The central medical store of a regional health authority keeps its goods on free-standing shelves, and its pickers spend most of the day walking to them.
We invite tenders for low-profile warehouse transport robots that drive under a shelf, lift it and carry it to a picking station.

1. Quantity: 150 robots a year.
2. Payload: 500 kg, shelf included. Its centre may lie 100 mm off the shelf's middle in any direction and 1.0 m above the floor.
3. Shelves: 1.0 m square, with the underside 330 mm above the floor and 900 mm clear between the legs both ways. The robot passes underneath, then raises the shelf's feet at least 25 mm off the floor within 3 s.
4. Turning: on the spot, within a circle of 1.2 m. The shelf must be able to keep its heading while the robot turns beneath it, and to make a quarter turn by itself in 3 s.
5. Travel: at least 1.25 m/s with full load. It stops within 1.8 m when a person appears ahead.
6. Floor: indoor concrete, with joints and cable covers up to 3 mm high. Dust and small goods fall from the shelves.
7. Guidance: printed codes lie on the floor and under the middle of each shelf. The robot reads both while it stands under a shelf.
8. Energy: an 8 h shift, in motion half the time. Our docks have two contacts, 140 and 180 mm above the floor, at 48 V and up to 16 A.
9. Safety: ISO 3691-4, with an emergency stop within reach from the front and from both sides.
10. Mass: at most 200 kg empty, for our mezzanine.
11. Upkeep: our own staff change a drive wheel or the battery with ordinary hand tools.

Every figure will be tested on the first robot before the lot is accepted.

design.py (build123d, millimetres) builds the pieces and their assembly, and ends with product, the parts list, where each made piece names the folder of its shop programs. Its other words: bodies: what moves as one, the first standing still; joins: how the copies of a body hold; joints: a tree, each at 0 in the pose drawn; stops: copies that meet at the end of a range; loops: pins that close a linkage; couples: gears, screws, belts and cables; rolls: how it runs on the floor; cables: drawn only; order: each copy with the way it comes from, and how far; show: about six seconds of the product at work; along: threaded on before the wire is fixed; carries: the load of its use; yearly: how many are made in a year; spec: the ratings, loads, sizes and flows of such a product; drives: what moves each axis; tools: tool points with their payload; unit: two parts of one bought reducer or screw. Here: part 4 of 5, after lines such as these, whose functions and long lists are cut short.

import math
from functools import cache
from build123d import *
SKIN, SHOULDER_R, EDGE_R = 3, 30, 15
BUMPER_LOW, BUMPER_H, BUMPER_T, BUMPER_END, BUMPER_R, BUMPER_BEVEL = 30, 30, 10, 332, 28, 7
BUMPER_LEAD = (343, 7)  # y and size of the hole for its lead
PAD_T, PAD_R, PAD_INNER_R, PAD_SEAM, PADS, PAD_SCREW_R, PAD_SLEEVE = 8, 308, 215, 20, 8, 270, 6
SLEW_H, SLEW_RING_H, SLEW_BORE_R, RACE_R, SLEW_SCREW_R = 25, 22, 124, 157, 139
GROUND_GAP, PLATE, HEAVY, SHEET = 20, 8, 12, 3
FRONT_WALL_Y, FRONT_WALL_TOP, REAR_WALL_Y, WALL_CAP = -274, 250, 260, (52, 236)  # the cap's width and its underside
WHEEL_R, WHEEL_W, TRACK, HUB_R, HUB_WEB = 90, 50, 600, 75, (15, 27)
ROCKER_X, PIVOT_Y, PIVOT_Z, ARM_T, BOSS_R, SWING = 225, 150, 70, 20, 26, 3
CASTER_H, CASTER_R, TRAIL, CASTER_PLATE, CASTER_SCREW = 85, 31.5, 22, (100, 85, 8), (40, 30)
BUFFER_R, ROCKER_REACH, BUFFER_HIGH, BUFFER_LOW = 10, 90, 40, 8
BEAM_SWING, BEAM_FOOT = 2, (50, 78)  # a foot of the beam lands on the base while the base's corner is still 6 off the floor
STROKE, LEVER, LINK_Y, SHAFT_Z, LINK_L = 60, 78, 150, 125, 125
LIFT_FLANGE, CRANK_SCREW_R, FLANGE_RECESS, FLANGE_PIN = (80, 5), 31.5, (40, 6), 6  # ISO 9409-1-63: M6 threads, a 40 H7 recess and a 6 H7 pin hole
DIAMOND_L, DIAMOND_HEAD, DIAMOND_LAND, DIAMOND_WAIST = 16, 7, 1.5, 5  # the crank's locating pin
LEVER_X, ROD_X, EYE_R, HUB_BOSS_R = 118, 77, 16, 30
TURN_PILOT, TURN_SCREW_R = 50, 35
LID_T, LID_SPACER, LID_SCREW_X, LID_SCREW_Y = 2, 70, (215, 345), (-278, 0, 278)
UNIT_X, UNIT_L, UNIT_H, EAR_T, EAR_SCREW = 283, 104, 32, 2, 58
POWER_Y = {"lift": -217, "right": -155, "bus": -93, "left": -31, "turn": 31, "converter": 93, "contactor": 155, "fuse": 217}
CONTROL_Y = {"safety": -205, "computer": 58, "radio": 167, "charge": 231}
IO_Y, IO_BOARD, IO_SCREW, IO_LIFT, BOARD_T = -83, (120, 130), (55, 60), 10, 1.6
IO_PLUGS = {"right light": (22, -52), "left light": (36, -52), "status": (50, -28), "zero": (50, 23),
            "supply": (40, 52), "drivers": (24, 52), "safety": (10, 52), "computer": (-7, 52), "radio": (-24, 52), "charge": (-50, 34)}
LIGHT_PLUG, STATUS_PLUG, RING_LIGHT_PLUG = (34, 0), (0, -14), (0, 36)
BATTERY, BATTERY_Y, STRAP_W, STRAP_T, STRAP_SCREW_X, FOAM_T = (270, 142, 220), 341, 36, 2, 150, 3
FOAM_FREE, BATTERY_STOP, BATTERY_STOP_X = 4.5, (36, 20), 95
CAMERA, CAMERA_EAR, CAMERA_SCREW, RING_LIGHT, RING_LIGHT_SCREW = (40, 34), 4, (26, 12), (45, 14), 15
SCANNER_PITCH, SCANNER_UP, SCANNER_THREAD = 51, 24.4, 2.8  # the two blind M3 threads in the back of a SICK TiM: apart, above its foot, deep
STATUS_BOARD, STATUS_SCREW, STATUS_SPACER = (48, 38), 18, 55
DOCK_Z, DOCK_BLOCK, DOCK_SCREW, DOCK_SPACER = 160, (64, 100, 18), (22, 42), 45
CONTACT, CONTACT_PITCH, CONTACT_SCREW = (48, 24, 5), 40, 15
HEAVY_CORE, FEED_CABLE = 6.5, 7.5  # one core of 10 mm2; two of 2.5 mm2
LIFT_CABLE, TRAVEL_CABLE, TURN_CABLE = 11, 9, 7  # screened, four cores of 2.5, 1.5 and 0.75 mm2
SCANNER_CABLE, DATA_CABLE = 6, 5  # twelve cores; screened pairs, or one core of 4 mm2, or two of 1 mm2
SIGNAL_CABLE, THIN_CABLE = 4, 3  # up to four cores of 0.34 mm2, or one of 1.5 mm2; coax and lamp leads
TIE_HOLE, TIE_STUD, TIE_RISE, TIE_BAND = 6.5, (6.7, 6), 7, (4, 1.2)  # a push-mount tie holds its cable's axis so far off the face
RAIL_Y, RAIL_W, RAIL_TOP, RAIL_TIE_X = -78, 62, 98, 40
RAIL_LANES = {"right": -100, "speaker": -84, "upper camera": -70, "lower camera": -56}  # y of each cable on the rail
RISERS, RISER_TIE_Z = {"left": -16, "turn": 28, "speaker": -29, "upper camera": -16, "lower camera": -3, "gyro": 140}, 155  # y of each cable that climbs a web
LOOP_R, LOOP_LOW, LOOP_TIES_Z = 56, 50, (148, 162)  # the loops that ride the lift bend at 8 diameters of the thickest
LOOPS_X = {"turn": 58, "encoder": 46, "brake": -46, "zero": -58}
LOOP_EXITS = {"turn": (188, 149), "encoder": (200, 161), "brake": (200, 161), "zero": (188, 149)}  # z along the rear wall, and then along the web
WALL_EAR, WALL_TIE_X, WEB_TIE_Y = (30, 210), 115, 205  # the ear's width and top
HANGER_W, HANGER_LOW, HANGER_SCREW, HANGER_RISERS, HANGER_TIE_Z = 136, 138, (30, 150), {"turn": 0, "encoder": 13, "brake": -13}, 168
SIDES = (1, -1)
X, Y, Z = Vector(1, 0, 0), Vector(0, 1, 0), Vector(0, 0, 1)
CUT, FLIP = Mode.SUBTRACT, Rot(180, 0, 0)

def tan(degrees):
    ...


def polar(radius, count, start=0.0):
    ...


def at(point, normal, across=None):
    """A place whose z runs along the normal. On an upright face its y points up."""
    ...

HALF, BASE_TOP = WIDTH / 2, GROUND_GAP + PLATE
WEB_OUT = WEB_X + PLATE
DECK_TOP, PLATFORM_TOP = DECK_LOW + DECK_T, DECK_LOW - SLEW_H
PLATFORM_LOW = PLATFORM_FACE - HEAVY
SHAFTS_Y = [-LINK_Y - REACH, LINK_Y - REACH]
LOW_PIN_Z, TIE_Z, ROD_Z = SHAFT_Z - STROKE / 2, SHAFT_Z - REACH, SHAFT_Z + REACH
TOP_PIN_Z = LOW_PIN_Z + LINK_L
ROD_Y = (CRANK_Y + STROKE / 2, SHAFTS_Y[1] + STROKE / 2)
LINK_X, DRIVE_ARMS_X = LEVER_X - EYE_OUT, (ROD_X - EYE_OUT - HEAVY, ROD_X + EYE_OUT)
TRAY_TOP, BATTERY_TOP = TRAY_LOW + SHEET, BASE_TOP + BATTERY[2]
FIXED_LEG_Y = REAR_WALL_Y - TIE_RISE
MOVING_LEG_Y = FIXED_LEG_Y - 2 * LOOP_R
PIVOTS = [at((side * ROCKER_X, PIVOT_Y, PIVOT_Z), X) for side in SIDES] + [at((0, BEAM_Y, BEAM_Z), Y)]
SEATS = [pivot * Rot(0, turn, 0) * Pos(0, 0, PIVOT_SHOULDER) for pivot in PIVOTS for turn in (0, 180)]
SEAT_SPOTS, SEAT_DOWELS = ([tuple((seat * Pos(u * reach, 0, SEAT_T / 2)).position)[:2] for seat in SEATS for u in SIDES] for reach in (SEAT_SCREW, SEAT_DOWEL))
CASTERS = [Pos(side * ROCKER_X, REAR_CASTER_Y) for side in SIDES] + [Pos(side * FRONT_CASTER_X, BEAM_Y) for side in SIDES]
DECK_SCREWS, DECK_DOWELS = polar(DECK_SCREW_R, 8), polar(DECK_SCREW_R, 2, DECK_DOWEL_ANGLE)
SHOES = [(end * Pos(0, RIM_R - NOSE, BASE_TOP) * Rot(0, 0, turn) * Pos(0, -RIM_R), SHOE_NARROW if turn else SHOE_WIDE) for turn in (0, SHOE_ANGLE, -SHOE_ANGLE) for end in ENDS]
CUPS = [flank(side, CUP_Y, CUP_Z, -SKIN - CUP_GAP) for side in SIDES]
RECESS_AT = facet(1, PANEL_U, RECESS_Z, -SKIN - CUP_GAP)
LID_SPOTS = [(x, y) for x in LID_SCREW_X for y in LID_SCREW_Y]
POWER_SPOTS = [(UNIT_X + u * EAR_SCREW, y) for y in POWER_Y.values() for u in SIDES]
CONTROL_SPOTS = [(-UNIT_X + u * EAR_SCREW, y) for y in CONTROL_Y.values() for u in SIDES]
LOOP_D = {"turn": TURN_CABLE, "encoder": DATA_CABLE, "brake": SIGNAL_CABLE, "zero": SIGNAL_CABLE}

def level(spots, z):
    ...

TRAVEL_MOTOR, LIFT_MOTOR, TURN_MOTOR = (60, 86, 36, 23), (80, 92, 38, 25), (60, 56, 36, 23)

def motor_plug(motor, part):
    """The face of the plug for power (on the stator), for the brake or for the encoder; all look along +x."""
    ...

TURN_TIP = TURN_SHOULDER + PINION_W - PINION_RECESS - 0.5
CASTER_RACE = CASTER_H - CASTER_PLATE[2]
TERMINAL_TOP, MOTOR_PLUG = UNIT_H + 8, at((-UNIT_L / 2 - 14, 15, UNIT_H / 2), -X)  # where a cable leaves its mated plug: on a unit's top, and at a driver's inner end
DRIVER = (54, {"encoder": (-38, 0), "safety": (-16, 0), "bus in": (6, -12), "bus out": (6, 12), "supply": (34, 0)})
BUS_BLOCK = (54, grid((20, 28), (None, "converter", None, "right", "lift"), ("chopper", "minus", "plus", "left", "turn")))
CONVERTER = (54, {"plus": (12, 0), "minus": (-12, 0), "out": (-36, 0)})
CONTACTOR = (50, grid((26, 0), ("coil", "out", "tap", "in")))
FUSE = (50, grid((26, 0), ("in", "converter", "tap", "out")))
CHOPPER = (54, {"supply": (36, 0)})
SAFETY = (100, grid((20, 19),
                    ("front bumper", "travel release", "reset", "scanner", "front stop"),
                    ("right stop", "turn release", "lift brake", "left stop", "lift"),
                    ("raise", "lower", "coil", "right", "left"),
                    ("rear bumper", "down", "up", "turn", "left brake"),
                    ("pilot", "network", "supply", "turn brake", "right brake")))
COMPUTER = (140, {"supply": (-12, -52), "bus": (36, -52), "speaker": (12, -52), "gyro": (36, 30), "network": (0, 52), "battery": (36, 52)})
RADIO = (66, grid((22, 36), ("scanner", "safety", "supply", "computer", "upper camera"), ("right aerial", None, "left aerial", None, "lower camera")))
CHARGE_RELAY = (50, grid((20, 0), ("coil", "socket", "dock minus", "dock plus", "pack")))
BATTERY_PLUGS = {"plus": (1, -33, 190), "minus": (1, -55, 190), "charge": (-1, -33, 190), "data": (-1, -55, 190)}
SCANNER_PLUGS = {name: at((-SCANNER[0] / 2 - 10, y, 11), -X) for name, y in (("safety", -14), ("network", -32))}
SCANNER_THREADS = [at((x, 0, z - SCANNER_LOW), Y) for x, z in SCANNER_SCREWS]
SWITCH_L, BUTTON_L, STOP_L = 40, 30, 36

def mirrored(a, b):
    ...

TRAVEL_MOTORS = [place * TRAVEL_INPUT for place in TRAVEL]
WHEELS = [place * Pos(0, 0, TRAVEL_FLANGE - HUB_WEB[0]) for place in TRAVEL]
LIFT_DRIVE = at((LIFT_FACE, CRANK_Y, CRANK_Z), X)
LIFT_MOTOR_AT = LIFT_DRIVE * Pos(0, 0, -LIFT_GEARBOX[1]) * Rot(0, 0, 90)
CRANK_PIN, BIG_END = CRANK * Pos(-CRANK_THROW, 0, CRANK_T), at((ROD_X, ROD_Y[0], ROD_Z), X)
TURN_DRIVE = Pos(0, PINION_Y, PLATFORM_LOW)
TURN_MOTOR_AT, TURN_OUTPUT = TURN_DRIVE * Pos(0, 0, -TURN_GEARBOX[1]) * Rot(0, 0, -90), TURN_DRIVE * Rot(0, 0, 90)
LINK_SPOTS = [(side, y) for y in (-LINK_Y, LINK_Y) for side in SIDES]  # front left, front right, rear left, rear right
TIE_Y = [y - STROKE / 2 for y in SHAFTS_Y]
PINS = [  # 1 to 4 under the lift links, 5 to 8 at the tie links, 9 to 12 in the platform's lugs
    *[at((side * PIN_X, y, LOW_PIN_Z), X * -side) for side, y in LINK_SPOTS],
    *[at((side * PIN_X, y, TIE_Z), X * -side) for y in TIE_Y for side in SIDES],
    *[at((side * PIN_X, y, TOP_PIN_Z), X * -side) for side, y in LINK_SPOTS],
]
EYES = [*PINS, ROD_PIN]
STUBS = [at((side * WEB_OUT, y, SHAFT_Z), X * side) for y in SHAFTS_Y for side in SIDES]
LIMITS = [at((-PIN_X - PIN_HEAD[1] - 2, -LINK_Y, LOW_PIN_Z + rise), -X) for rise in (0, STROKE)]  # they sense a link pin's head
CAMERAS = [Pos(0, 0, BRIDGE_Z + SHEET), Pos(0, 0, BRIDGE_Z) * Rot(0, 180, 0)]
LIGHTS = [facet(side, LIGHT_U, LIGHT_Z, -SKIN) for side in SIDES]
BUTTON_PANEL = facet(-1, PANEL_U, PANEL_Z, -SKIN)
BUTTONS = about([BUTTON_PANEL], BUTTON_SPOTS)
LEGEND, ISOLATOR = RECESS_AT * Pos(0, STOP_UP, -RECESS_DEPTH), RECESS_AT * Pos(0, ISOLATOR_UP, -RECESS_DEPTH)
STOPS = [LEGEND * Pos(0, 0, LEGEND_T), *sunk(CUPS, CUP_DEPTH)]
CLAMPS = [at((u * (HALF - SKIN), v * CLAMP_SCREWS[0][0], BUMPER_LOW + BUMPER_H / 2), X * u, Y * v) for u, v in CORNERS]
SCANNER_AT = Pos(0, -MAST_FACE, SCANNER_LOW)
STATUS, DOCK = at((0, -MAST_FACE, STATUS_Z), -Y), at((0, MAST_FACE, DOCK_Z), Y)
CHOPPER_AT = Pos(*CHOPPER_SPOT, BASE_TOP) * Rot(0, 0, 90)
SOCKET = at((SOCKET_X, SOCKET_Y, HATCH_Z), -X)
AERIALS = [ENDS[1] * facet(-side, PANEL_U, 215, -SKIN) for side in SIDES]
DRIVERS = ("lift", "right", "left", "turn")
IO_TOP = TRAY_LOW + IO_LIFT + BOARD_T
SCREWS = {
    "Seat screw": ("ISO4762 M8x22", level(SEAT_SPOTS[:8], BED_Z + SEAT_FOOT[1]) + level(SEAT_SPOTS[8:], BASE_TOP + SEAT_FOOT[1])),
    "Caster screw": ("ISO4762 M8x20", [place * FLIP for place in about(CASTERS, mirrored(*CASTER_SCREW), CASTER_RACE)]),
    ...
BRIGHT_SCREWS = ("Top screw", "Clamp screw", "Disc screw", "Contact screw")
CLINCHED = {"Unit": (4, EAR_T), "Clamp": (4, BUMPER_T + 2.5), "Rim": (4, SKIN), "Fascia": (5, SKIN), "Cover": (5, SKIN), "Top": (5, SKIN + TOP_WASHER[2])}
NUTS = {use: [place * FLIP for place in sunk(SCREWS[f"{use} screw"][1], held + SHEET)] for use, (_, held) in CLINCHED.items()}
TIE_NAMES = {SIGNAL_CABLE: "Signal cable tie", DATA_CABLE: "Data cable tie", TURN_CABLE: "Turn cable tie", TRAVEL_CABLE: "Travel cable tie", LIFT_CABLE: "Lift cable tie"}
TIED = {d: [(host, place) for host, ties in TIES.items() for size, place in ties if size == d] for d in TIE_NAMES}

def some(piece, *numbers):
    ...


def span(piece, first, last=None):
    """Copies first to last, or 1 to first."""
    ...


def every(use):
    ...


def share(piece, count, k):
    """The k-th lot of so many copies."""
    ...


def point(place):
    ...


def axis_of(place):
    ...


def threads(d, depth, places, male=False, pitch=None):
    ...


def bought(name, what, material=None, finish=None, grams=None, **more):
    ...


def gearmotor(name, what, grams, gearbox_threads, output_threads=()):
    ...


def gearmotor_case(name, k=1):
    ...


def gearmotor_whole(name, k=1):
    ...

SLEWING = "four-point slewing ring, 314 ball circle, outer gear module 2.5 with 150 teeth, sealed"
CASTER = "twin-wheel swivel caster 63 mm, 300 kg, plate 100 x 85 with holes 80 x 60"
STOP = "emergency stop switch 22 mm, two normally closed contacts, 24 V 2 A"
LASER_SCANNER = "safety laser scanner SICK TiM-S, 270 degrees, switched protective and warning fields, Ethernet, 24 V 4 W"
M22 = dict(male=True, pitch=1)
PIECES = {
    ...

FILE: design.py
    **gearmotor("Turn", "servo gearmotor 48 V 200 W 0.64 N m with encoder, 24 V brake and 30:1 planetary reducer", (800, 450, 650, 200, 450, 100),
                threads(6, 14, level(polar(TURN_SCREW_R, 4, 45), 0)), threads(5, 14, [Pos(0, 0, TURN_TIP)])),
    **bought("Slewing inner ring", SLEWING, "steel", "steel", 4900),
    **bought("Slewing gear", SLEWING, "steel", "steel", 5250, threads=threads(6, 16, level(DECK_SCREWS, SLEW_H))),
    **bought("Caster plate", CASTER, "steel", "zinc steel", 530),
    **bought("Caster fork", CASTER, "steel", "zinc steel", 380), **bought("Caster wheels", CASTER, "polyurethane", "#b5482a plastic", 300),
    **bought("Tyre", "press-on band tyre 180 x 50 x 150, polyurethane 92 Shore A on steel", "polyurethane", "#2a2a2a rubber", 900),
    **bought("Bearing inner ring", "BEARING 6204"), **bought("Bearing outer ring", "BEARING 6204"),
    **bought("Spherical bearing ball", "spherical plain bearing GE 17 C", "steel", "steel", 16),
    **bought("Spherical bearing race", "spherical plain bearing GE 17 C", "steel", "steel", 22),
    **bought("Link bush", "PTFE-lined plain bush 16 x 18 x 12", "bronze", "bronze", 5),
    **bought("Tube bush", "PTFE-lined flanged plain bush 22 x 25 x 21.5", "bronze", "bronze", 22),
    **bought("Guide bush", "PTFE-lined flanged plain bush 30 x 34 x 37", "bronze", "bronze", 65),
    **bought("Rest ring", "rubber washer 31 x 40 x 5, 80 Shore A", "rubber NBR", "black rubber", 3),
    **bought("Link washer", "ISO7089 M16"), **bought("Clip", "DIN6799 12"), **bought("Dowel", "ISO2338 8x20"), **bought("Deck dowel", "ISO2338 6x20"),
    **bought("Crank dowel", f"diamond locating pin {FLANGE_PIN} x {DIAMOND_L} with press-in shank, hardened", "steel", "steel", 3),
    **bought("Seat dowel", "ISO2338 6x16"), **bought("Pinion key", "parallel key DIN 6885 B 5 x 5 x 14", "steel", "steel", 3),
    **bought("Pinion washer", "wide washer 5.3 x 20 x 1.2", "steel", "zinc steel", 3), **bought("Magnet", "MAGNET 6x3"),
    **bought("Top washer", "washer 5.3 x 12 x 1", "stainless steel", "stainless steel", 1),
    **bought("Camera nut", "ISO4032 M4"), **bought("Standoff", f"STANDOFF M3x{IO_LIFT}"),
    **bought("Status spacer", f"hexagon spacer M3 x {STATUS_SPACER}", "brass", "nickel", 9, threads=threads(3, STATUS_SPACER, [Pos(0, 0, STATUS_SPACER)])),
    **bought("Dock spacer", f"hexagon spacer M4 x {DOCK_SPACER}", "steel", "zinc steel", 12, threads=threads(4, DOCK_SPACER, [Pos(0, 0, DOCK_SPACER)])),
    **bought("Lid spacer", f"hexagon spacer M4 x {LID_SPACER}", "aluminium", "aluminium", 7, threads=threads(4, LID_SPACER, [Pos(0, 0, LID_SPACER)])),
    **bought("High buffer", f"rubber buffer 20 x {BUFFER_HIGH} with M6 stud", "rubber", "black rubber", 22, threads=threads(6, PLATE - 0.5, [Pos()], True)),
    **bought("Low buffer", f"rubber buffer 20 x {BUFFER_LOW} with M6 stud", "rubber", "black rubber", 10, threads=threads(6, PLATE - 0.5, [Pos()], True)),
    **bought("Roll spring", "polyurethane spring 40 x 32 with end plates and M8 stud, 90 Shore A, 880 N/mm, 8 kN", "rubber", "#b5482a rubber", 75,
             threads=threads(8, PLATE - 0.5, [Pos()], True)),
    **bought("Lid stud", "shoulder screw DIN 923 M4 x 2.5", "steel", "zinc steel", 2, threads=threads(4, 6, [Pos()], True)),
    **{name: piece for d, tie in TIE_NAMES.items()
       for name, piece in bought(tie, f"fir-tree cable tie for a {TIE_HOLE} hole, closed to {d}", "PA6", "black plastic", 1).items()},
    **bought("Bumper", "safety edge 30 x 10 with two moulded corners, normally closed, 24 V", "rubber EPDM", "#1e1e1e rubber", 260),
    **bought("Sill trim", "self-adhesive rubber edge trim 6 x 14 for 3 mm sheet", "rubber EPDM", "#1e1e1e rubber", 14),
    **bought("Long edge guard", "self-adhesive rubber strip 8 x 1.5, 465 long", "rubber EPDM", "black rubber", 7),
    **bought("Short edge guard", "self-adhesive rubber strip 8 x 1.5, 290 long", "rubber EPDM", "black rubber", 5),
    **bought("Pad sleeve", "spacer sleeve 4.3 x 6 x 4", "steel", "blackened steel", 0.4),
    **bought("Foam pad", "self-adhesive foam strip 36 x 4.5", "foam", "black rubber", 5),
    **bought("Push button", "stainless push button 22 mm, two contacts, 24 V 2 A", "stainless steel", "stainless steel", 35, threads=threads(22, 14, [Pos()], **M22)),
    **bought("Stop switch", STOP, "plastic", "#e8c020 plastic", 35, threads=threads(22, 14, [Pos()], **M22)),
    **bought("Stop mushroom", STOP, "plastic", "#d42a2a plastic", 12), **bought("Stop legend", "yellow backing disc 56 for a stop button", "plastic", "#e8c020 plastic", 3),
    **bought("Charge socket", "finger-proof charging socket 22 mm, two poles 60 V 16 A and a pilot loop", "zinc", "nickel", 30, threads=threads(22, 14, [Pos()], **M22)),
    **bought("Panel nut", "panel nut M22 x 1", "brass", "nickel", 7, threads=threads(22, 4, [Pos(0, 0, 4)], pitch=1)),
    **bought("Main switch", "rotary battery isolator 30 mm, 60 V 80 A", "plastic", "black plastic", 110, threads=threads(30, 14, [Pos()], True, 1.5)),
    **bought("Main switch nut", "panel nut M30 x 1.5", "plastic", "black plastic", 4, threads=threads(30, 5, [Pos(0, 0, 5)], pitch=1.5)),
    **bought("Proximity switch", "inductive proximity switch M12 x 1, 24 V PNP, 4 mm", "brass", "nickel", 25, threads=threads(12, SWITCH_L, [Pos(0, 0, SWITCH_L)], True, 1)),
    **bought("Switch nut", "lock nut M12 x 1", "brass", "nickel", 4, threads=threads(12, 4, [Pos(0, 0, 4)], pitch=1)),
    **bought("Scanner housing", LASER_SCANNER, "aluminium", "#2a9ad8 paint", 200, threads=threads(3, SCANNER_THREAD, SCANNER_THREADS)),
    **bought("Scanner hood", LASER_SCANNER, "plastic", "black plastic", 50),
    **bought("Camera", "code-reading camera, Ethernet with 24 V, 3 W, light output", "aluminium", "dark grey paint", 130,
             threads=threads(3, 8, level(mirrored(RING_LIGHT_SCREW, RING_LIGHT_SCREW), CAMERA[1]))),
    **bought("Speaker", "speaker 8 ohm 5 W", "steel", "black paint", 140), **bought("Inertial sensor", "inertial sensor, six axes, 5 V 0.3 W", "aluminium", "#d07820 paint", 45),
    **bought("Aerial", "self-adhesive 2.4 and 5 GHz antenna", "plastic", "black plastic", 15),
    **bought("Battery", "lithium iron phosphate battery pack 48 V 27 Ah, 80 A peak, with protection board, thermistor, charge gauge and RS-485", "steel", "#2b3a55 paint", 14000),
    **bought("Servo driver", "servo driver 48 V 20 A, 60 A peak, CANopen, with two-channel safe torque off, quick-stop input and encoder output", "aluminium", "dark grey paint", 330),
    **bought("Bus block", "fused distribution block, two poles, 60 V, 5 x 30 A", "plastic", "grey plastic", 180),
    **bought("Converter", "DC converter 48 V to 24 V 10 A, fused", "aluminium", "aluminium", 320),
    **bought("Contactor", "DC contactor 60 V 100 A, 24 V coil, mirror contact, pre-charge resistor", "plastic", "black plastic", 300),
    **bought("Fuse holder", "two-way fuse holder with fuses 80 V 60 A and 10 A", "plastic", "black plastic", 130),
    **bought("Brake chopper", "brake chopper for a 48 V bus, clamps at 57 V, with resistor 2.5 ohm, 1.3 kW peak", "aluminium", "aluminium", 300),
    **bought("Charge relay", "two-pole charge relay 60 V 25 A, 24 V coil, with fuse 20 A", "plastic", "black plastic", 160),
    **bought("Safety controller", "modular two-channel safety controller with speed and direction monitor, brake outputs 2 A and Ethernet, 24 V 6 W", "plastic", "#e8c020 plastic", 420),
    **bought("Computer", "fanless vehicle computer 24 V 20 W with CAN, RS-485 and Ethernet", "aluminium", "black paint", 700),
    **bought("Radio", "network switch with wireless client 24 V 6 W", "aluminium", "#3a5a8a paint", 260),
    **{f"{use} nut": {"bought": f"CLINCH M{thread}"} for use, (thread, _) in CLINCHED.items()},
    **{use: {"bought": name, "finish": "stainless steel" if use in BRIGHT_SCREWS else "blackened steel"} for use, (name, _) in SCREWS.items()},
}

HANDS = {1: "left", 2: "right"}
CASTER_NAMES = {1: "rear left", 2: "rear right", 3: "front left", 4: "front right"}
LINK_NAMES = {1: "front left", 2: "front right", 3: "rear left", 4: "rear right"}


def pin_sets(*numbers):
    return [copy for piece in ("Link pin", "Link washer", "Clip") for copy in some(piece, *numbers)]


def caster_mount(k):
    return [f"Caster pad-{k}", f"Caster plate-{k}", *share("Caster screw", 4, k)]


TIE_COPIES = [(f"{TIE_NAMES[d]}-{k + 1}", host, place) for d, ties in TIED.items() for k, (host, place) in enumerate(ties)]
BODIES = {
    "frame": ["Base plate-1"],
    **{f"{hand} rocker": [f"Rocker arm-{k}", f"Gearbox pad-{k}", f"Pivot pin-{k}", *share("Bearing inner ring", 2, k), *gearmotor_case("Travel", k),
                          *share("Gearbox screw", 4, k), *share("Dowel", 2, k + 1), *caster_mount(k)] for k, hand in HANDS.items()},
    **{f"{hand} wheel": [f"Travel output-{k}", f"Wheel hub-{k}", f"Tyre-{k}", *share("Wheel screw", 6, k)] for k, hand in HANDS.items()},
    **{f"{hand} rotor": [f"Travel rotor-{k}"] for k, hand in HANDS.items()},
    "caster beam": ["Caster beam-1", "Pivot pin-3", *share("Bearing inner ring", 2, 3), *caster_mount(3), *caster_mount(4)],
    **{f"{name} fork": [f"Caster fork-{k}"] for k, name in CASTER_NAMES.items()},
    **{f"{name} caster": [f"Caster wheels-{k}"] for k, name in CASTER_NAMES.items()},
    "crank": ["Lift output-1", "Crank-1", "Crank dowel-1", *every("Crank screw"), "Crank pin-1", "Spherical bearing ball-1", "Clip-14"],
    "lift rotor": ["Lift rotor-1"],
    "connecting rod": ["Connecting rod-1", "Spherical bearing race-1", "Link bush-13"],
    "front levers": ["Torque tube-1", *span("Bell crank", 2), *span("Tube bush", 2), *pin_sets(1, 2, 5, 6)],
    "rear levers": ["Torque tube-2", *span("Bell crank", 3, 4), *span("Drive arm", 2), *span("Tube bush", 3, 4), *pin_sets(3, 4, 7, 8),
                    "Rod pin-1", *span("Link washer", 13, 14), "Clip-13"],
    **{f"{hand} tie": [f"Tie link-{k}", *some("Link bush", k + 4, k + 6)] for k, hand in HANDS.items()},
    **{f"{name} link": [f"Lift link-{k}", *some("Link bush", k, k + 8)] for k, name in LINK_NAMES.items()},
    "platform": ["Platform-1", *span("Platform lug", 4), *pin_sets(9, 10, 11, 12), *span("Post boss", 4), *span("Guide post", 4), *span("Rest ring", 4), "Slewing inner ring-1",
                 *every("Slewing screw"), *span("Dowel", 2), *gearmotor_case("Turn"), *every("Turn drive screw"), "Pinion guard-1", *every("Guard screw"),
                 "Proximity switch-3", *span("Switch nut", 3, 4), "Loop hanger-1", *every("Hanger screw"), *[tie for tie, host, _ in TIE_COPIES if host == "Loop hanger-1"]],
    "pinion": ["Turn output-1", "Pinion-1", "Pinion key-1", "Pinion washer-1", "Pinion screw-1"],
    "turn rotor": ["Turn rotor-1"],
    "turntable": ["Slewing gear-1", "Deck-1", "Zero plug-1", "Deck ring-1", *span("Pad", PADS), *span("Pad sleeve", 2 * PADS), "Centre disc-1", "Camera window-1", *span("Deck dowel", 2),
                  *every("Deck screw"), *every("Tab screw"), *every("Pad screw"), *every("Disc screw")],
}

POSTS = ["Corner post-1", "Mirrored corner post-2", "Mirrored corner post-1", "Corner post-2"]  # in the order of the corners

NUT_SHEETS = {"Unit": ["Power tray-1"] * len(POWER_SPOTS) + ["Control tray-1"] * len(CONTROL_SPOTS), "Rim": some("Rim", 1, 1, 2, 2), "Top": some("Mast", 2, 1),
              **{use: [post for post in POSTS for _ in range(2)] for use in ("Clamp", "Fascia", "Cover")}}
CLINCHES = [(f"{use} nut-{k + 1}", sheet, NUTS[use][k]) for use, sheets in NUT_SHEETS.items() for k, sheet in enumerate(sheets)]
JOINS = [
    # MIG fillet welds, stitched
    *[[plate, "Base plate-1", "weld"] for plate in (*span("Web", 2), "Front wall-1", "Rear wall-1", *span("Outrigger", 4), *span("Rib", 4), *span("Rim", 2), *POSTS,
                                                    *span("Battery stop", 2), "Switch stand-1", *span("Stop stand", 2))],
    *[[plate, f"Web-{k}", "weld"] for k in HANDS for plate in ("Front wall-1", "Wall cap-1", "Rear wall-1", *share("Outrigger", 2, k), *share("Rib", 2, k), *share("Guide block", 2, k))],
    ["Wall cap-1", "Front wall-1", "weld"],
    *[[pad, f"Rocker arm-{k}", "weld"] for k in HANDS for pad in (f"Gearbox pad-{k}", f"Caster pad-{k}")],
    *[[pad, "Caster beam-1", "weld"] for pad in span("Caster pad", 3, 4)],
    *[[plate, f"Torque tube-{k}", "weld"] for k in (1, 2) for plate in share("Bell crank", 2, k)], *[[arm, "Torque tube-2", "weld"] for arm in span("Drive arm", 2)],
    *[[fitting, "Platform-1", "weld"] for fitting in span("Platform lug", 4) + span("Post boss", 4)],
    *[[f"{inner}-{k}", f"{outer}-{k}", "press"] for inner, outer in (("Guide post", "Post boss"), ("Guide bush", "Guide block")) for k in range(1, 5)],
    *[[dowel, "Base plate-1", "press"] for dowel in span("Seat dowel", len(SEAT_DOWELS))],
    *[[f"Pivot pin-{k + 1}", arm, "press"] for k, arm in enumerate((*span("Rocker arm", 2), "Caster beam-1"))],
    *[[ring, f"Pivot pin-{k}", "press"] for k in (1, 2, 3) for ring in share("Bearing inner ring", 2, k)],
    *[[f"Tyre-{k}", f"Wheel hub-{k}", "press"] for k in HANDS],
    *[[bush, f"Torque tube-{k}", "press"] for k in (1, 2) for bush in share("Tube bush", 2, k)],
    *[[f"Link pin-{k + 1}", eye, "press"] for k, eye in enumerate((*span("Bell crank", 4), *span("Bell crank", 4), *span("Platform lug", 4)))],
    *[[f"Link bush-{k + 1}", eye, "press"] for k, eye in enumerate((*span("Lift link", 4), *span("Tie link", 2) * 2, *span("Lift link", 4), "Connecting rod-1"))],
    *[[f"Clip-{k + 1}", pin, "snap"] for k, pin in enumerate((*span("Link pin", 12), "Rod pin-1", "Crank pin-1"))],
    ["Crank pin-1", "Crank-1", "press"], ["Crank dowel-1", "Crank-1", "press"], ["Spherical bearing race-1", "Connecting rod-1", "press"],
    *[[dowel, plate, "press"] for k, plate in enumerate(("Slewing inner ring-1", *span("Gearbox pad", 2))) for dowel in share("Dowel", 2, k + 1)],
    *[[dowel, "Slewing gear-1", "press"] for dowel in span("Deck dowel", 2)], *[[standoff, "Control tray-1", "press"] for standoff in span("Standoff", 4)],
    *[[nut, sheet, "press"] for nut, sheet, _ in CLINCHES], *[[tie, host, "press"] for tie, host, _ in TIE_COPIES],
    # acrylic adhesive behind the fascia and the cover and round the zero plug; adhesive tape under film, foam, trims, rest rings, aerials and safety edges
    *[[fitting, "Front fascia-1", "glue"] for fitting in ("Button plate-1", *span("Diffuser", 2), "Status plate-1", "Status lens-1")],
    *[[aerial, "Rear fascia-1", "glue"] for aerial in span("Aerial", 2)], *[[f"Bumper-{k}", f"Rim-{k}", "glue"] for k in (1, 2)],
    ["Hatch frame-1", "Top cover-1", "glue"], *[[magnet, "Hatch frame-1", "glue"] for magnet in span("Magnet", 4)],
    *[["Hatch-1", magnet, "magnet"] for magnet in span("Magnet", 4)],
    ["Camera window-1", "Centre disc-1", "glue"], ["Foam pad-1", "Battery strap-1", "glue"], ["Zero plug-1", "Deck-1", "glue"],
    *[[f"Rest ring-{k}", f"Post boss-{k}", "glue"] for k in range(1, 5)],
    *[[trim, "Top cover-1", "glue"] for trim in span("Sill trim", 2)], *[[f"{size} edge guard-{k}", f"Web-{k}", "glue"] for size in ("Long", "Short") for k in HANDS],
]


def hinge(name, on, moves, where, axis, **more):
    return {"name": name, "type": "hinge", "on": on, "moves": moves, "at": point(where), "axis": point(axis), **more}


FLOATS = dict(range=[-SWING, SWING], holds_by="load")
JOINTS = [
    *[hinge(f"{hand} rocker", "frame", f"{hand} rocker", PIVOTS[k - 1], X, **FLOATS) for k, hand in HANDS.items()],
    *[hinge(f"{hand} wheel", f"{hand} rocker", f"{hand} wheel", WHEELS[k - 1] * Pos(0, 0, WHEEL_W / 2), X) for k, hand in HANDS.items()],
    *[hinge(f"{hand} rotor", f"{hand} rocker", f"{hand} rotor", TRAVEL_MOTORS[k - 1], Y) for k, hand in HANDS.items()],
    hinge("caster beam", "frame", "caster beam", PIVOTS[2], Y, range=[-BEAM_SWING, BEAM_SWING], holds_by="load"),
    *[hinge(f"{name} swivel", f"{HANDS[k]} rocker" if k < 3 else "caster beam", f"{name} fork", CASTERS[k - 1] * Pos(0, 0, CASTER_RACE), Z) for k, name in CASTER_NAMES.items()],
    *[hinge(f"{name} caster", f"{name} fork", f"{name} caster", CASTERS[k - 1] * Pos(0, TRAIL, CASTER_R), X) for k, name in CASTER_NAMES.items()],
    {"name": "lift", "type": "slide", "on": "frame", "moves": "platform", "at": [0, 0, PLATFORM_LOW], "axis": [0, 0, 1], "range": [0, STROKE]},
    # The crank works through 151 degrees, and levers, ties and links swing only as far as the loops let them; they stand without a range
    hinge("crank", "frame", "crank", LIFT_DRIVE, X),
    hinge("lift rotor", "frame", "lift rotor", LIFT_MOTOR_AT, X),
    hinge("big end", "crank", "connecting rod", BIG_END, X),  # a spherical bearing, which tilts only by the frame's errors
    *[hinge(f"{end} levers", "frame", f"{end} levers", (0, y, SHAFT_Z), X) for end, y in zip(("front", "rear"), SHAFTS_Y)],
    *[hinge(f"{hand} tie", "rear levers", f"{hand} tie", (side * LINK_X, TIE_Y[1], TIE_Z), X) for side, hand in zip(SIDES, HANDS.values())],
    *[hinge(f"{name} link", f"{name.split()[0]} levers", f"{name} link", (side * LINK_X, y, LOW_PIN_Z), X) for (side, y), name in zip(LINK_SPOTS, LINK_NAMES.values())],
    hinge("turntable", "platform", "turntable", (0, 0, PLATFORM_TOP + SLEW_H / 2), Z),
    hinge("pinion", "platform", "pinion", TURN_DRIVE, Z),
    hinge("turn rotor", "platform", "turn rotor", TURN_MOTOR_AT, Z),
]
LOOPS = [
    {"between": ["connecting rod", "rear levers"], "at": [ROD_X, ROD_Y[1], ROD_Z], "axis": [1, 0, 0]},
    *[{"between": [f"{hand} tie", "front levers"], "at": [side * LINK_X, TIE_Y[0], TIE_Z], "axis": [1, 0, 0]} for side, hand in zip(SIDES, HANDS.values())],
    *[{"between": [f"{name} link", "platform"], "at": [side * LINK_X, y, TOP_PIN_Z], "axis": [1, 0, 0]} for (side, y), name in zip(LINK_SPOTS, LINK_NAMES.values())],
]


# ---------------------------------------------------------------- order of assembly
def put(copies, way=Z, travel=350):
    way = axis_of(way) if isinstance(way, Location) else point(way)
    return {"put": [copies] if isinstance(copies, str) else list(copies), "from": way, "travel": travel}


def put_each(copies, places, travel=60, back=False):
    """Each copy along the z of its place; those that come the same way go in one step."""
    ways = {}
    for copy, place in zip(copies, places):
        ways.setdefault(tuple(axis_of(place * FLIP if back else place)), []).append(copy)
    return [put(lot, way, travel) for way, lot in ways.items()]


def drive_in(use, first=1, last=None, beyond=10):
    name, places = SCREWS[use]
    return put_each(every(use)[first - 1:last], places[first - 1:last], int(name.split("x")[1]) + beyond)


def group(name, first, *steps):
    return {"group": name, "steps": [{"put": [first] if isinstance(first, str) else first}, *steps]}


def clinched(sheet):
    nuts, places = zip(*[(nut, place) for nut, host, place in CLINCHES if host == sheet])
    return put_each(nuts, places, 10)


def tied(carrier):
    ties, places = zip(*[(tie, place) for tie, host, place in TIE_COPIES if host == carrier])
    return put_each(ties, places, 15)


def caster_steps(k):
    return [put([f"Caster plate-{k}", f"Caster fork-{k}", f"Caster wheels-{k}"], -Z, 60), *drive_in("Caster screw", 4 * k - 3, 4 * k)]


def pivot_steps(k):
    numbers = (2 * k - 1, 2 * k)
    return [put(f"Pivot pin-{k}", PIVOTS[k - 1], 70), *[put([f"Bearing inner ring-{n}", f"Bearing outer ring-{n}"], SEATS[n - 1], 30) for n in numbers],
            *[put(f"Bearing seat-{n}", SEATS[n - 1], 30) for n in numbers]]


def rocker_steps(k):
    out = X * SIDES[k - 1]
    return [
        group(f"wheel {k}", f"Wheel hub-{k}", put(f"Tyre-{k}", out, 60)),
        group(f"rocker {k}", f"Rocker arm-{k}", put([f"Gearbox pad-{k}", f"Caster pad-{k}"], -Z, 40), *pivot_steps(k), put(share("Dowel", 2, k + 1), -Z, 30),
              put(gearmotor_whole("Travel", k), -Z, 120), *drive_in("Gearbox screw", 4 * k - 3, 4 * k), *caster_steps(k)),
        {"put": [f"@rocker {k}"], "path": [[0, 0, 30], point(out * 15), [0, 0, 300]]},
        *drive_in("Seat screw", 4 * k - 3, 4 * k), put(f"@wheel {k}", out, 120), *drive_in("Wheel screw", 6 * k - 5, 6 * k),
    ]


def bushed(name, bar, *bushes):
    return group(name, bar, put(bushes, X, 20))


def pinned(*numbers):
    return put_each(some("Link pin", *numbers), [PINS[k - 1] for k in numbers], 40, back=True)


def washers(*numbers):
    return put_each(some("Link washer", *numbers), [PINS[k - 1] for k in numbers], 25)


def clipped(*numbers):
    return [put(f"Clip-{k}", -EYES[k - 1].x_axis.direction, 20) for k in numbers]


def lever_steps(k, pins):
    bushes = share("Tube bush", 2, k)
    return [put(f"Bell crank-{2 * k - 1}", X, 40), put(f"Bell crank-{2 * k}", -X, 40), put(bushes[0], X, 30), put(bushes[1], -X, 30), *pinned(*pins), *washers(*pins)]


def lid_spacers(k):
    count = len(LID_SPOTS)
    return [put(share("Lid spacer", count, k), Z, 20), *drive_in("Lid spacer screw", count * (k - 1) + 1, count * k), put(f"Lid stud-{k}", Z, 20)]


def panel_nut(k, place):
    return put(f"Panel nut-{k}", place * FLIP, 45)


def stop_steps(k):
    return [put([f"Stop switch-{k}", f"Stop mushroom-{k}"], STOPS[k - 1], 50), panel_nut(5 + k, STOPS[k - 1])]


ORDER = [
    # the welded frame; each weldment is bored, tapped and coated before anything is fitted to it, which has no step here
    {"put": ["Base plate-1"]}, put(span("Web", 2)), put(["Front wall-1", "Rear wall-1"]), put("Wall cap-1"), put(span("Outrigger", 4) + span("Rib", 4) + span("Guide block", 4)),
    put([*span("Battery stop", 2), "Switch stand-1", *span("Stop stand", 2)]),
    *[step for sheet in span("Rim", 2) + POSTS for step in (group(sheet.lower(), sheet, *clinched(sheet)), put(f"@{sheet.lower()}"))],
    put(span("Seat dowel", len(SEAT_DOWELS)), Z, 30), put(span("Guide bush", 4), Z, 50),
    put(span("High buffer", 2) + span("Low buffer", 2) + span("Roll spring", 2), Z, 60),
    *[put([f"Long edge guard-{k}", f"Short edge guard-{k}"], X * -side, 20) for k, side in zip(HANDS, SIDES)],
    *[step for plate in ("Base plate-1", *span("Web", 2), "Rear wall-1") for step in tied(plate)],
    # the front casters; the seats' screws draw the beam down onto its springs
    group("beam", "Caster beam-1", put(span("Caster pad", 3, 4), -Z, 40), *pivot_steps(3), *caster_steps(3), *caster_steps(4)), put("@beam"), *drive_in("Seat screw", 9, 12),
    # the floor units and the cameras
    put(["Speaker-1", "Inertial sensor-1", "Brake chopper-1"]), *drive_in("Floor unit screw"),
    group("rail", "Cable rail-1", *tied("Cable rail-1")), put("@rail"),
    group("cameras", "Camera bridge-1", put("Camera-1", Z, 40), put("Camera-2", -Z, 100), *drive_in("Camera screw"), put(span("Camera nut", 4), -Z, 20),
          *put_each(span("Ring light board", 2), CAMERAS), *drive_in("Ring light screw")),
    put("@cameras"), *drive_in("Bridge screw"),
    # the lift's linkage is built on the bench and hung on its four stub shafts; the rod comes through the front wall
    *[bushed(f"tie {k}", f"Tie link-{k}", *some("Link bush", k + 4, k + 6)) for k in HANDS],
    group("rod", "Connecting rod-1", put("Link bush-13", X, 20), put(["Spherical bearing race-1", "Spherical bearing ball-1"], X, 20)),
    group("front levers", "Torque tube-1", *lever_steps(1, (1, 2, 5, 6))),
    group("linkage", "Torque tube-2", put(span("Drive arm", 2), X, 100), *lever_steps(2, (3, 4, 7, 8)),
          put("@tie 1", -X, 25), put("@front levers", X, 25), put("@tie 2", X, 25), *clipped(5, 6, 7, 8)),
    {"put": ["@linkage"], "path": [[0, 50, 0], [0, 0, 350]]}, *put_each(span("Stub shaft", 4), STUBS, 40), *drive_in("Stub screw"),
    put("@rod", -Y, 480), put(span("Link washer", 13, 14), Z, 40), put("Rod pin-1", -X, 60), *clipped(13),
    group("crank", "Crank-1", put("Crank pin-1", X, 40), put("Crank dowel-1", -X, 30)),
    group("lift drive", gearmotor_whole("Lift"), put("@crank", X, 40), *drive_in("Crank screw")),
    {"put": ["@lift drive"], "path": [[-22, 0, 0], [0, -5, 350]]}, *drive_in("Lift drive screw", beyond=WALL_CAP[0]), put("Clip-14", -Y, 20),
    put(span("Proximity switch", 2), -X, 50), put(span("Switch nut", 2), -X, 40),
    # the drive wheels
    *rocker_steps(1), *rocker_steps(2),
    # the platform with the turn drive; it comes down on its rest rings, at the height at which the links go on
    group("slewing ring", ["Slewing inner ring-1", "Slewing gear-1"], put(span("Deck dowel", 2), Z, 30), put(span("Dowel", 2), -Z, 30)),
    group("platform", "Platform-1", put(span("Platform lug", 4) + span("Post boss", 4), -Z, 40), *pinned(9, 10, 11, 12), *washers(9, 10, 11, 12),
          put(span("Guide post", 4), -Z, 50), put(span("Rest ring", 4), -Z, 110), put("Loop hanger-1", -Z, 20), *drive_in("Hanger screw"), *tied("Loop hanger-1"),
          put(gearmotor_whole("Turn"), -Z, 60), *drive_in("Turn drive screw"), put("Pinion key-1", Y, 20), put("Pinion-1", Z, 40), put("Pinion washer-1", Z, 20),
          *drive_in("Pinion screw"), put("@slewing ring", Z, 40), *drive_in("Slewing screw"),
          put("Pinion guard-1", Z, 40), *drive_in("Guard screw"), put("Proximity switch-3", Z, 50), put("Switch nut-3", Z, 40), put("Switch nut-4", -Z, 20)),
    put("@platform"),
    # each lift link comes down beside its two pins and slides onto both
    *[bushed(f"link {k}", f"Lift link-{k}", *some("Link bush", k, k + 8)) for k in LINK_NAMES],
    *[{"put": [f"@link {k}"], "path": [[-18 * side, 0, 0], [0, 110 if y < 0 else 80, 0], [0, 0, 350]]} for k, (side, y) in zip(LINK_NAMES, LINK_SPOTS)],
    *clipped(1, 2, 3, 4, 9, 10, 11, 12),
    # the electrics
    group("front mast", "Mast-1", *clinched("Mast-1"), put(["Scanner housing-1", "Scanner hood-1"], -Y, 70), *drive_in("Scanner screw"), put(span("Status spacer", 2), -Y, 60),
          *drive_in("Status screw", 1, 2), put("Status board-1", -Y, 20), *drive_in("Status screw", 3, 4)),
    group("rear mast", "Mast-2", *clinched("Mast-2"), put(span("Dock spacer", 4), Y, 60), *drive_in("Dock spacer screw"), put("Contact block-1", Y, 30), *drive_in("Contact block screw"),
          put(span("Charge contact", 2), Y, 20), *drive_in("Contact screw")),
    put(["Middle shoe-1"], -Y, 80), put(["Middle shoe-2"], Y, 80), *[put(f"Corner shoe-{k + 1}", -place.y_axis.direction, 80) for k, (place, _) in enumerate(SHOES[2:])],
    *drive_in("Shoe screw"), put("@front mast"), *drive_in("Mast screw", 1, 2),
    put(span("Skin block", 4)), *drive_in("Block screw"), *put_each([*span("Stop cup", 2), "Switch recess-1"], [*CUPS, RECESS_AT]),
    put("Stop legend-1", LEGEND, 30), *stop_steps(1), *stop_steps(2), *stop_steps(3), put("Main switch-1", ISOLATOR, 60), put("Main switch nut-1", ISOLATOR * FLIP, 40),
    put("Socket bracket-1"), *drive_in("Socket bracket screw"), put("Charge socket-1", SOCKET, 40), panel_nut(9, SOCKET),
    put("Cable duct-1"), *drive_in("Duct screw"), *tied("Cable duct-1"),
    group("power", "Power tray-1", *clinched("Power tray-1"), put([*span("Servo driver", 4), "Bus block-1", "Converter-1", "Contactor-1", "Fuse holder-1"], Z, 50),
          *drive_in("Unit screw", 1, len(POWER_SPOTS)), *lid_spacers(1)),
    group("control", "Control tray-1", *clinched("Control tray-1"), put(span("Standoff", 4), -Z, 20), put(["Safety controller-1", "Computer-1", "Radio-1", "Charge relay-1", "IO board-1"], Z, 50),
          *drive_in("Unit screw", len(POWER_SPOTS) + 1), *drive_in("Board screw"), *lid_spacers(2)),
    # the harness goes in before the lids, and a fascia's leads are plugged in as it goes on; cables have no steps
    put("@power"), put("@control"), *drive_in("Tray screw"),
    # the deck
    group("disc", "Centre disc-1", put("Camera window-1", -Z, 20)),
    group("deck", "Deck-1", put("Zero plug-1", -Z, 30), put("Deck ring-1", Z, 40), *drive_in("Tab screw"),
          put(span("Pad", PADS), Z, 40), put(span("Pad sleeve", 2 * PADS), Z, 20), *drive_in("Pad screw"), put("@disc", Z, 40), *drive_in("Disc screw")),
    put("@deck", Z, 60), *drive_in("Deck screw"),
    # the lids slide in under the deck, and come out the same way once the cover is off
    put("Tray lid-1", X, 160), put("Tray lid-2", -X, 160), *drive_in("Lid screw"),
    # the battery goes in from the rear, under the deck and over its stops; it comes out the same way once cover, rear fascia, rear mast and strap are off
    {"put": ["Battery-1"], "path": [[0, 0, BATTERY_STOP[1] + 2], [0, 40, 0], [0, 0, 300]]},
    group("strap", "Battery strap-1", put("Foam pad-1", -Z, 30)), put("@strap"), *drive_in("Strap screw"),
    put("@rear mast"), *drive_in("Mast screw", 3, 4),
    # the skin
    put("Bumper-1", -Y, 200), put("Bumper-2", Y, 200), *put_each(span("Bumper clamp", 4), CLAMPS), *drive_in("Clamp screw"),
    group("front fascia", "Front fascia-1", put("Status plate-1", -Y, 20), put("Status lens-1", Y, 20), put("Button plate-1", BUTTON_PANEL * FLIP, 40),
          *put_each(span("Diffuser", 2), LIGHTS, 20, back=True), *put_each(span("Light board", 2), LIGHTS, 20, back=True), *drive_in("Light screw"),
          put(span("Push button", 5), BUTTON_PANEL, 40), put(span("Panel nut", 5), BUTTON_PANEL * FLIP, 40)),
    group("rear fascia", "Rear fascia-1", *put_each(span("Aerial", 2), AERIALS, 30, back=True)),
    put("@front fascia", -Y, 200), put("@rear fascia", Y, 200), *drive_in("Fascia screw"), *drive_in("Rim screw"),
    group("cover", "Top cover-1", put("Hatch frame-1", X, 30), put(span("Magnet", 4), X, 20), put(span("Sill trim", 2), -Z, 20)), put("@cover"),
    *drive_in("Cover screw"), *drive_in("Skirt screw"), put(span("Top washer", 2), Z, 20), *drive_in("Top screw"), put("Hatch-1", -X, 30),
]

# ---------------------------------------------------------------- cables
_ = None  # in a cable's way: this coordinate stays as it is
RED, DARK, ORANGE, GREEN, GREY, YELLOW = "#c02020 plastic", "black rubber", "#e07818 plastic", "#2f8f46 plastic", "grey plastic", "#e8c020 plastic"


def way(plug, lead, *moves):
    """A cable's corners: from its plug straight out by the lead, then on to each (x, y, z)."""
    corners = [plug.position, (plug * Pos(0, 0, lead)).position]
    for move in moves:
        corners.append(Vector(*[old if new is None else new for old, new in zip(corners[-1], move)]))
    return corners


def up(plug, z, *moves):
    """The same from a plug that looks up, to the layer at z."""
    return way(plug, z - plug.position.Z, *moves)


def laid(corners, d, body):
    """Points and directions along these corners, each rounded to a good three diameters."""
    legs = [(b - a).normalized() for a, b in zip(corners, corners[1:])]
    stations = [(corners[0], legs[0])]
    for corner, before, after in zip(corners[1:], legs, legs[1:]):
        reach = 3.1 * d * tan(before.get_angle(after) / 2)
        stations += [(corner - before * reach, before), (corner + after * reach, after)]
    return [[body, point(spot), point(heading)] for spot, heading in (*stations, (corners[-1], legs[-1]))]


def cable(d, finish, start, end, moves_with=None):
    """Two ways that meet. If the first moves with a body, the cable hangs free between them, as a loop."""
    through = laid(start, d, moves_with) + laid(end[::-1], d, "frame") if moves_with else laid(start + end[::-1], d, "frame")
    return {"d": d, "finish": finish, "through": through}


def plugs(unit, x, y):
    return {name: Pos(x + u, y + v, TRAY_TOP + TERMINAL_TOP) for name, (u, v) in unit[1].items()}


def back(place, depth, x=0, y=0):
    """A plug on the back of a part."""
    return place * Pos(x, y, -depth) * FLIP


def bumper_lead(end):
    return at((SKIN - HALF, end * BUMPER_LEAD[0], BUMPER_LOW + BUMPER_H / 2), X)


def lift_loop(name, finish, start, end):
    """A lead of the platform. It hangs as a U between two ties on the hanger and two on the rear wall, and leaves along the wall's ear and the web.
    The U rises by half the stroke and keeps its radius."""
    x, (wall, side), bend = LOOPS_X[name], LOOP_EXITS[name], LOOP_LOW + LOOP_R
    out = math.copysign(BESIDE_WEB, x)
    moving = [Vector(x, MOVING_LEG_Y, start[-1].Z), Vector(x, MOVING_LEG_Y, bend)]
    fixed = [Vector(out, WEB_TIE_Y + 17, side), Vector(out, FIXED_LEG_Y, wall), Vector(x, FIXED_LEG_Y, wall), Vector(x, FIXED_LEG_Y, bend)]
    return cable(LOOP_D[name], finish, start + moving, end + fixed, "platform")


def over_rail(lead, *moves):
    """From the rail out through the right web's window, and up that web to the control tray."""
    y = RISERS[lead]
    return (-70, RAIL_LANES[lead], ON_RAIL), (-BESIDE_WEB, y, _), (_, _, 180), (-207, _, 225), *moves


BESIDE_WEB, ON_RAIL, ON_DUCT = WEB_OUT + TIE_RISE, RAIL_TOP + TIE_RISE, FRONT_WALL_TOP + STRAP_T + TIE_RISE
DRIVE = {axis: {**plugs(DRIVER, UNIT_X, POWER_Y[axis]), "motor": Pos(UNIT_X, POWER_Y[axis], TRAY_TOP) * MOTOR_PLUG} for axis in DRIVERS}
BUS, DC, RELAY, FUSED = (plugs(unit, UNIT_X, POWER_Y[name]) for unit, name in ((BUS_BLOCK, "bus"), (CONVERTER, "converter"), (CONTACTOR, "contactor"), (FUSE, "fuse")))
SAFE, PC, NET, CHARGE = (plugs(unit, -UNIT_X, CONTROL_Y[name]) for unit, name in ((SAFETY, "safety"), (COMPUTER, "computer"), (RADIO, "radio"), (CHARGE_RELAY, "charge")))
CHOPPER_PLUG = CHOPPER_AT * Pos(*CHOPPER[1]["supply"], TERMINAL_TOP)
IO = {name: Pos(u - UNIT_X, IO_Y + v, IO_TOP) for name, (u, v) in IO_PLUGS.items()}
PACK = {name: at((side * (BATTERY[0] / 2 + 8), BATTERY_Y + y, BASE_TOP + z), X * side) for name, (side, y, z) in BATTERY_PLUGS.items()}
POWER, BRAKE, ENCODER = ({axis: place * motor_plug(motor, part) for axis, place, motor in (
    ("left", TRAVEL_MOTORS[0], TRAVEL_MOTOR), ("right", TRAVEL_MOTORS[1], TRAVEL_MOTOR), ("lift", LIFT_MOTOR_AT, LIFT_MOTOR), ("turn", TURN_MOTOR_AT, TURN_MOTOR))}
    for part in ("power", "brake", "encoder"))
CAMERA_PLUG_Y = CAMERA[0] / 2 + 6
CAMERA_PLUGS = [[place * at((0, side * CAMERA_PLUG_Y, 15), Y * side) for side in (-1, 1)] for place in CAMERAS]
DOCK_LEAD = {pole: back(DOCK, -DOCK_SPACER - DOCK_BLOCK[2], 0, side * CONTACT_PITCH / 2) for side, pole in zip(SIDES, ("plus", "minus"))}
PRESSED = {name: back(place, BUTTON_L) for name, place in zip(("reset", "travel release", "raise", "turn release", "lower"), BUTTONS)}

# Supply rails
#   48 V, 60 A: battery > fuse > main switch > contactor > bus block, with 30 A for each > four servo drivers and the brake chopper; the return runs
#     from the bus block to the battery. What the motors feed back goes into the battery or, if that is full or cut off, into the chopper.
#   48 V, 10 A: from ahead of the contactor, in 10 mm2 as far as its own fuse > converter.
#   48 V, 16 A: dock contacts > two-pole charge relay > 20 A fuse > the battery's charge port. The relay closes only at the dock, so the contacts
#     are dead elsewhere. The hand socket joins between relay and fuse.
#   24 V, 10 A: converter > IO board, which fuses 3 A for the safety controller with scanner, contactor coil and brakes; 2 A for the computer; 1.1 A for
#     the radio; 1.1 A for the drivers' logic, in the second pair of the CAN cables; and 0.5 A for itself with lamps, switches and charge relay.
#   5 V, 0.5 A: the IO board's own regulator; the computer feeds the inertial sensor.
# Drives: travel 11 A (33 A peak) each, lift 20 A (30 A), turn 6 A (12 A). Each motor has one cable for its three phases and one for its encoder, both to
#   its own driver, and one from its 24 V brake to the safety controller. CAN runs from the computer through the four drivers.
# Stop circuit: the three stop buttons, both bumpers, the scanner, the hand socket's pilot loop, all five push buttons and both lift switches are inputs of
#   the safety controller. A cable to each driver carries its two torque-off channels, its quick stop and its encoder's counts; the contactor's carries
#   the coil and the mirror contact. On a stop the motors brake. From 1.41 m/s, with 0.15 s to react, the empty robot stands within 0.9 m at 1.5 m/s2, and
#   with the lift up within 1.6 m at 0.75 m/s2. At standstill, at the latest after 2.5 s, and at once if an axis doesn't slow down, the controller cuts
#   torque, contactor and the brakes' 24 V, so that their springs apply. After a button or a bumper it stays off until the reset button is pressed.
#   The two release buttons free the travel brakes or the turn brake while they are held, with the torque off.
# Scanner: the safety controller picks its field by the wheels' speed and the two lift switches, from 1.8 m down to a short one at creep speed that passes
#   between a shelf's legs; the warning field slows the robot first. Scanner and safety controller tell the computer their state over Ethernet.
# Reverse: the robot turns on the spot and drives forward. It backs only onto its dock, and the safety controller stops it above 0.05 m/s: then 2 mm of
#   switching travel, 30 ms and the braking take 5.2 of the 7 mm by which the rear bumper leads fascia, shoes and contacts.
# Lift: its buttons have two contacts each, read on two pulsed channels. By hand, the safety controller frees the lift's torque and brake only while both
#   are closed, and stops it above 5 mm/s; unattended, only while the scanner's field is clear. It checks the lift switches against the encoder's counts.
# IO board: the zero switch in; two light bars, the status lamps and the charge relay out; RS-485 to the computer, which also reads charge, current
#   and temperature from the battery. Its feeds and its input have JST XH plugs, its switched outputs JST XA, and the charge relay's alone has three ways
#   of that series; plugs that fit each other's sockets have the same pins.
# Radio: Ethernet to the computer, and with 24 V to both cameras; each camera feeds its ring light. There is no fan.
# Each cable ends in a locking plug, a lug or a soldered joint. The harness lies under the trays' lids and is tied to the slots of the trays and the duct,
#   12 or more below the deck; the plain ties in those slots aren't drawn
# In the lift bay, push-mount ties hold each cable to the rail, the webs, the rear wall, the base or the hanger. The leads that flex are drag-chain cable.
CABLES = [
    # 48 V
    cable(HEAVY_CORE, RED, way(PACK["plus"], 39, (_, _, 263)), up(FUSED["in"], 263)),
    cable(HEAVY_CORE, RED, way(back(ISOLATOR, STOP_L, 8), 45, (_, _, 263), (296, -274, _), (_, -39, _)), up(FUSED["out"], 263)),
    cable(HEAVY_CORE, RED, way(back(ISOLATOR, STOP_L, -8), 44, (262, _, 262), (354, -222, _), (_, 126, _)), up(RELAY["in"], 262)),
    cable(HEAVY_CORE, RED, up(RELAY["out"], 262, (281, 132, _), (_, -54, _)), up(BUS["plus"], 262)),
    cable(HEAVY_CORE, DARK, way(PACK["minus"], 108, (_, _, 263), (_, -54, _)), up(BUS["minus"], 263)),
    cable(FEED_CABLE, DARK, up(BUS["lift"], 262, (_, -191, _)), up(DRIVE["lift"]["supply"], 262)),
    cable(FEED_CABLE, DARK, up(BUS["right"], 262), up(DRIVE["right"]["supply"], 262)),
    cable(FEED_CABLE, DARK, up(BUS["left"], 262), up(DRIVE["left"]["supply"], 262)),
    cable(FEED_CABLE, DARK, up(BUS["turn"], 262, (_, 5, _)), up(DRIVE["turn"]["supply"], 262)),
    cable(FEED_CABLE, DARK, up(BUS["chopper"], 262, (230, -53, _), (_, 190, _)), up(CHOPPER_PLUG, 135, (198, _, _), (_, _, 262))),
    cable(HEAVY_CORE, RED, up(RELAY["tap"], 263), up(FUSED["tap"], 263)),
    cable(SIGNAL_CABLE, RED, up(FUSED["converter"], 264), up(DC["plus"], 264)),
    cable(SIGNAL_CABLE, DARK, up(BUS["converter"], 252, (256, -93, _), (_, 77, _)), up(DC["minus"], 252)),
    # charging
    cable(DATA_CABLE, RED, way(DOCK_LEAD["plus"], 58, (-137, _, _), (_, _, 258)), up(CHARGE["dock plus"], 258)),
    cable(DATA_CABLE, DARK, way(DOCK_LEAD["minus"], 58, (-143, _, _), (_, _, 254), (-246, 266, _)), up(CHARGE["dock minus"], 254)),
    cable(FEED_CABLE, DARK, way(back(SOCKET, BUTTON_L, -4), 28, (_, 290, _), (_, _, 262)), up(CHARGE["socket"], 262)),
    cable(FEED_CABLE, DARK, way(PACK["charge"], 24), up(CHARGE["pack"], 263, (-167, _, _))),
    cable(SIGNAL_CABLE, GREY, up(IO["charge"], 263, (_, 215, _)), up(CHARGE["coil"], 263)),
    cable(SIGNAL_CABLE, GREY, way(PACK["data"], 16, (_, _, 256)), up(PC["battery"], 256)),
    # motors and encoders
    cable(LIFT_CABLE, ORANGE, up(POWER["lift"], 277, (-40, _, _), (10, _, ON_DUCT), (172, _, _)), way(DRIVE["lift"]["motor"], 45, (_, -285, _))),
    cable(DATA_CABLE, GREEN, up(ENCODER["lift"], 263, (_, -293, _), (245, _, _), (_, -269, _)), up(DRIVE["lift"]["encoder"], 251)),
    cable(TRAVEL_CABLE, ORANGE, way(POWER["left"], 28, (_, -74, _)), way(DRIVE["left"]["motor"], 62, (_, _, 133)), "left rocker"),
    cable(DATA_CABLE, GREEN, way(ENCODER["left"], 16, (_, _, 145), (205, _, _)),
          up(DRIVE["left"]["encoder"], 255, (220, -55, _), (_, -100, _), (197, -120, 235), (_, _, 164), (214, _, _)), "left rocker"),
    cable(TRAVEL_CABLE, ORANGE, way(POWER["right"], 15),
          way(DRIVE["right"]["motor"], 57, (_, RAIL_LANES["right"], 120), (70, _, ON_RAIL), (-RAIL_TIE_X - 5, _, _)), "right rocker"),
    cable(DATA_CABLE, GREEN, way(ENCODER["right"], 16, (_, _, 145), (-205, _, _)),
          up(DRIVE["right"]["encoder"], 257, (166, -245, _), (-153, _, _), (_, -120, 164), (-214, _, _)), "right rocker"),
    lift_loop("turn", ORANGE, way(POWER["turn"], 27, (_, _, 207)), way(DRIVE["turn"]["motor"], 6, (BESIDE_WEB, RISERS["turn"], _), (_, _, 140), (166, 40, 105), (_, 110, _), (BESIDE_WEB, 160, 149))),
    lift_loop("encoder", GREEN, way(ENCODER["turn"], 27, (HANGER_RISERS["encoder"], _, 100), (_, _, 195)),
              up(DRIVE["turn"]["encoder"], 255, (BESIDE_WEB, 180, _), (_, _, 161))),
    # CAN
    cable(SIGNAL_CABLE, GREY, up(PC["bus"], 251, (-221, -36, _), (-164, -239, _), (_, -264, 249)), up(DRIVE["lift"]["bus in"], 257, (_, -289, _), (-164, _, _))),
    cable(SIGNAL_CABLE, GREY, up(DRIVE["lift"]["bus out"], 258), up(DRIVE["right"]["bus in"], 258)),
    cable(SIGNAL_CABLE, GREY, up(DRIVE["right"]["bus out"], 258), up(DRIVE["left"]["bus in"], 258)),
    cable(SIGNAL_CABLE, GREY, up(DRIVE["left"]["bus out"], 258), up(DRIVE["turn"]["bus in"], 258)),
    # 24 V and Ethernet
    cable(DATA_CABLE, RED, up(DC["out"], 258, (_, -215, _), (238, -235, _), (_, -254, 264), (-253, _, _), (_, -49, _)), up(IO["supply"], 264)),

    cable(SIGNAL_CABLE, GREY, up(IO["drivers"], 222, (-187, -201, _), (_, -250, 260), (232, _, _), (_, _, 233), (_, 43, _)),
          up(DRIVE["turn"]["bus out"], 251, (266, _, _))),
    cable(SIGNAL_CABLE, GREY, up(IO["safety"], 263, (_, -151, _)), up(SAFE["supply"], 263)),
    cable(DATA_CABLE, GREY, up(IO["computer"], 256), up(PC["supply"], 256)),
    cable(SIGNAL_CABLE, GREY, up(IO["radio"], 256, (_, 131, _)), up(NET["supply"], 256)),
    cable(DATA_CABLE, GREEN, up(PC["network"], 254), up(NET["computer"], 254)),
    cable(DATA_CABLE, GREEN, up(SAFE["network"], 262), up(NET["safety"], 262, (_, -150, _))),
    cable(DATA_CABLE, GREEN, way(SCANNER_AT * SCANNER_PLUGS["network"], 151), up(NET["scanner"], 258, (-312, 125, _), (_, -356, _))),
    cable(DATA_CABLE, GREEN, way(CAMERA_PLUGS[0][0], -RAIL_LANES["upper camera"] - CAMERA_PLUG_Y, (_, _, ON_RAIL), *over_rail("upper camera", (_, _, 263))),
          up(NET["upper camera"], 263, (_, 10, _))),
    cable(DATA_CABLE, GREEN, way(CAMERA_PLUGS[1][0], -RAIL_LANES["lower camera"] - CAMERA_PLUG_Y, *over_rail("lower camera", (_, _, 264), (_, 170, _), (-239, _, _))),
          up(NET["lower camera"], 243)),
    *[cable(THIN_CABLE, GREY, way(plug[1], RING_LIGHT_PLUG[1] - CAMERA_PLUG_Y), way(back(place, -CAMERA[1], *RING_LIGHT_PLUG), 10)[:1]) for place, plug in zip(CAMERAS, CAMERA_PLUGS)],
    cable(THIN_CABLE, DARK, way(back(AERIALS[0], 6), 10, (_, _, 264), (246, 433, _), (-139, _, _)), up(NET["left aerial"], 264)),
    cable(THIN_CABLE, DARK, way(back(AERIALS[1], 6), 12, (_, 240, 264)), up(NET["right aerial"], 264)),
    # the stop circuit: its inputs
    cable(SIGNAL_CABLE, YELLOW, way(back(STOPS[0], STOP_L), 19, (_, -295, 255), (-243, _, _)), up(SAFE["front stop"], 251, (_, -276, _))),
    cable(SIGNAL_CABLE, YELLOW, way(back(STOPS[1], STOP_L), 24, (_, -300, 202), (_, _, 257), (-246, _, _)), up(SAFE["left stop"], 257)),
    cable(SIGNAL_CABLE, YELLOW, way(back(STOPS[2], STOP_L), 13, (_, -238, _), (-327, -289, _), (_, _, 263)), up(SAFE["right stop"], 263)),
    cable(SIGNAL_CABLE, YELLOW, way(bumper_lead(-1), 18, (_, _, 258)), up(SAFE["front bumper"], 258)),
    cable(SIGNAL_CABLE, YELLOW, way(bumper_lead(1), 18, (_, _, 263)), up(SAFE["rear bumper"], 263, (-355, _, _), (_, 300, _))),
    cable(SCANNER_CABLE, YELLOW, way(SCANNER_AT * SCANNER_PLUGS["safety"], 124), up(SAFE["scanner"], 258, (_, -355, _), (_, _, 139))),
    cable(SIGNAL_CABLE, YELLOW, way(back(SOCKET, BUTTON_L, 6), 112, (_, _, 264), (-323, _, _)), up(SAFE["pilot"], 264)),
    cable(SIGNAL_CABLE, YELLOW, way(PRESSED["reset"], 37, (_, _, 251), (_, -256, _)), up(SAFE["reset"], 251)),
    cable(SIGNAL_CABLE, YELLOW, way(PRESSED["travel release"], 26, (_, _, 252)), up(SAFE["travel release"], 252)),
    cable(SIGNAL_CABLE, YELLOW, way(PRESSED["turn release"], 36, (_, _, 257)), up(SAFE["turn release"], 257)),
    cable(SIGNAL_CABLE, YELLOW, way(PRESSED["raise"], 25, (_, _, 190), (-314, -345, _), (_, _, 244)), up(SAFE["raise"], 251, (-314, -224, _))),
    cable(SIGNAL_CABLE, YELLOW, way(PRESSED["lower"], 14, (_, _, 132), (-280, -350, 170), (_, _, 244), (-293, -300, _)), up(SAFE["lower"], 251, (-293, -224, _))),
    cable(SIGNAL_CABLE, YELLOW, way(LIMITS[0] * Pos(0, 0, SWITCH_L), 13, (_, -170, 251)), up(SAFE["down"], 251, (-283, -177, _))),
    cable(SIGNAL_CABLE, YELLOW, way(LIMITS[1] * Pos(0, 0, SWITCH_L), 20, (_, _, 258)), up(SAFE["up"], 258)),
    # the stop circuit: its outputs
    cable(SIGNAL_CABLE, YELLOW, up(RELAY["coil"], 256, (253, 141, _), (_, -264, _), (-159, _, _)), up(SAFE["coil"], 256)),
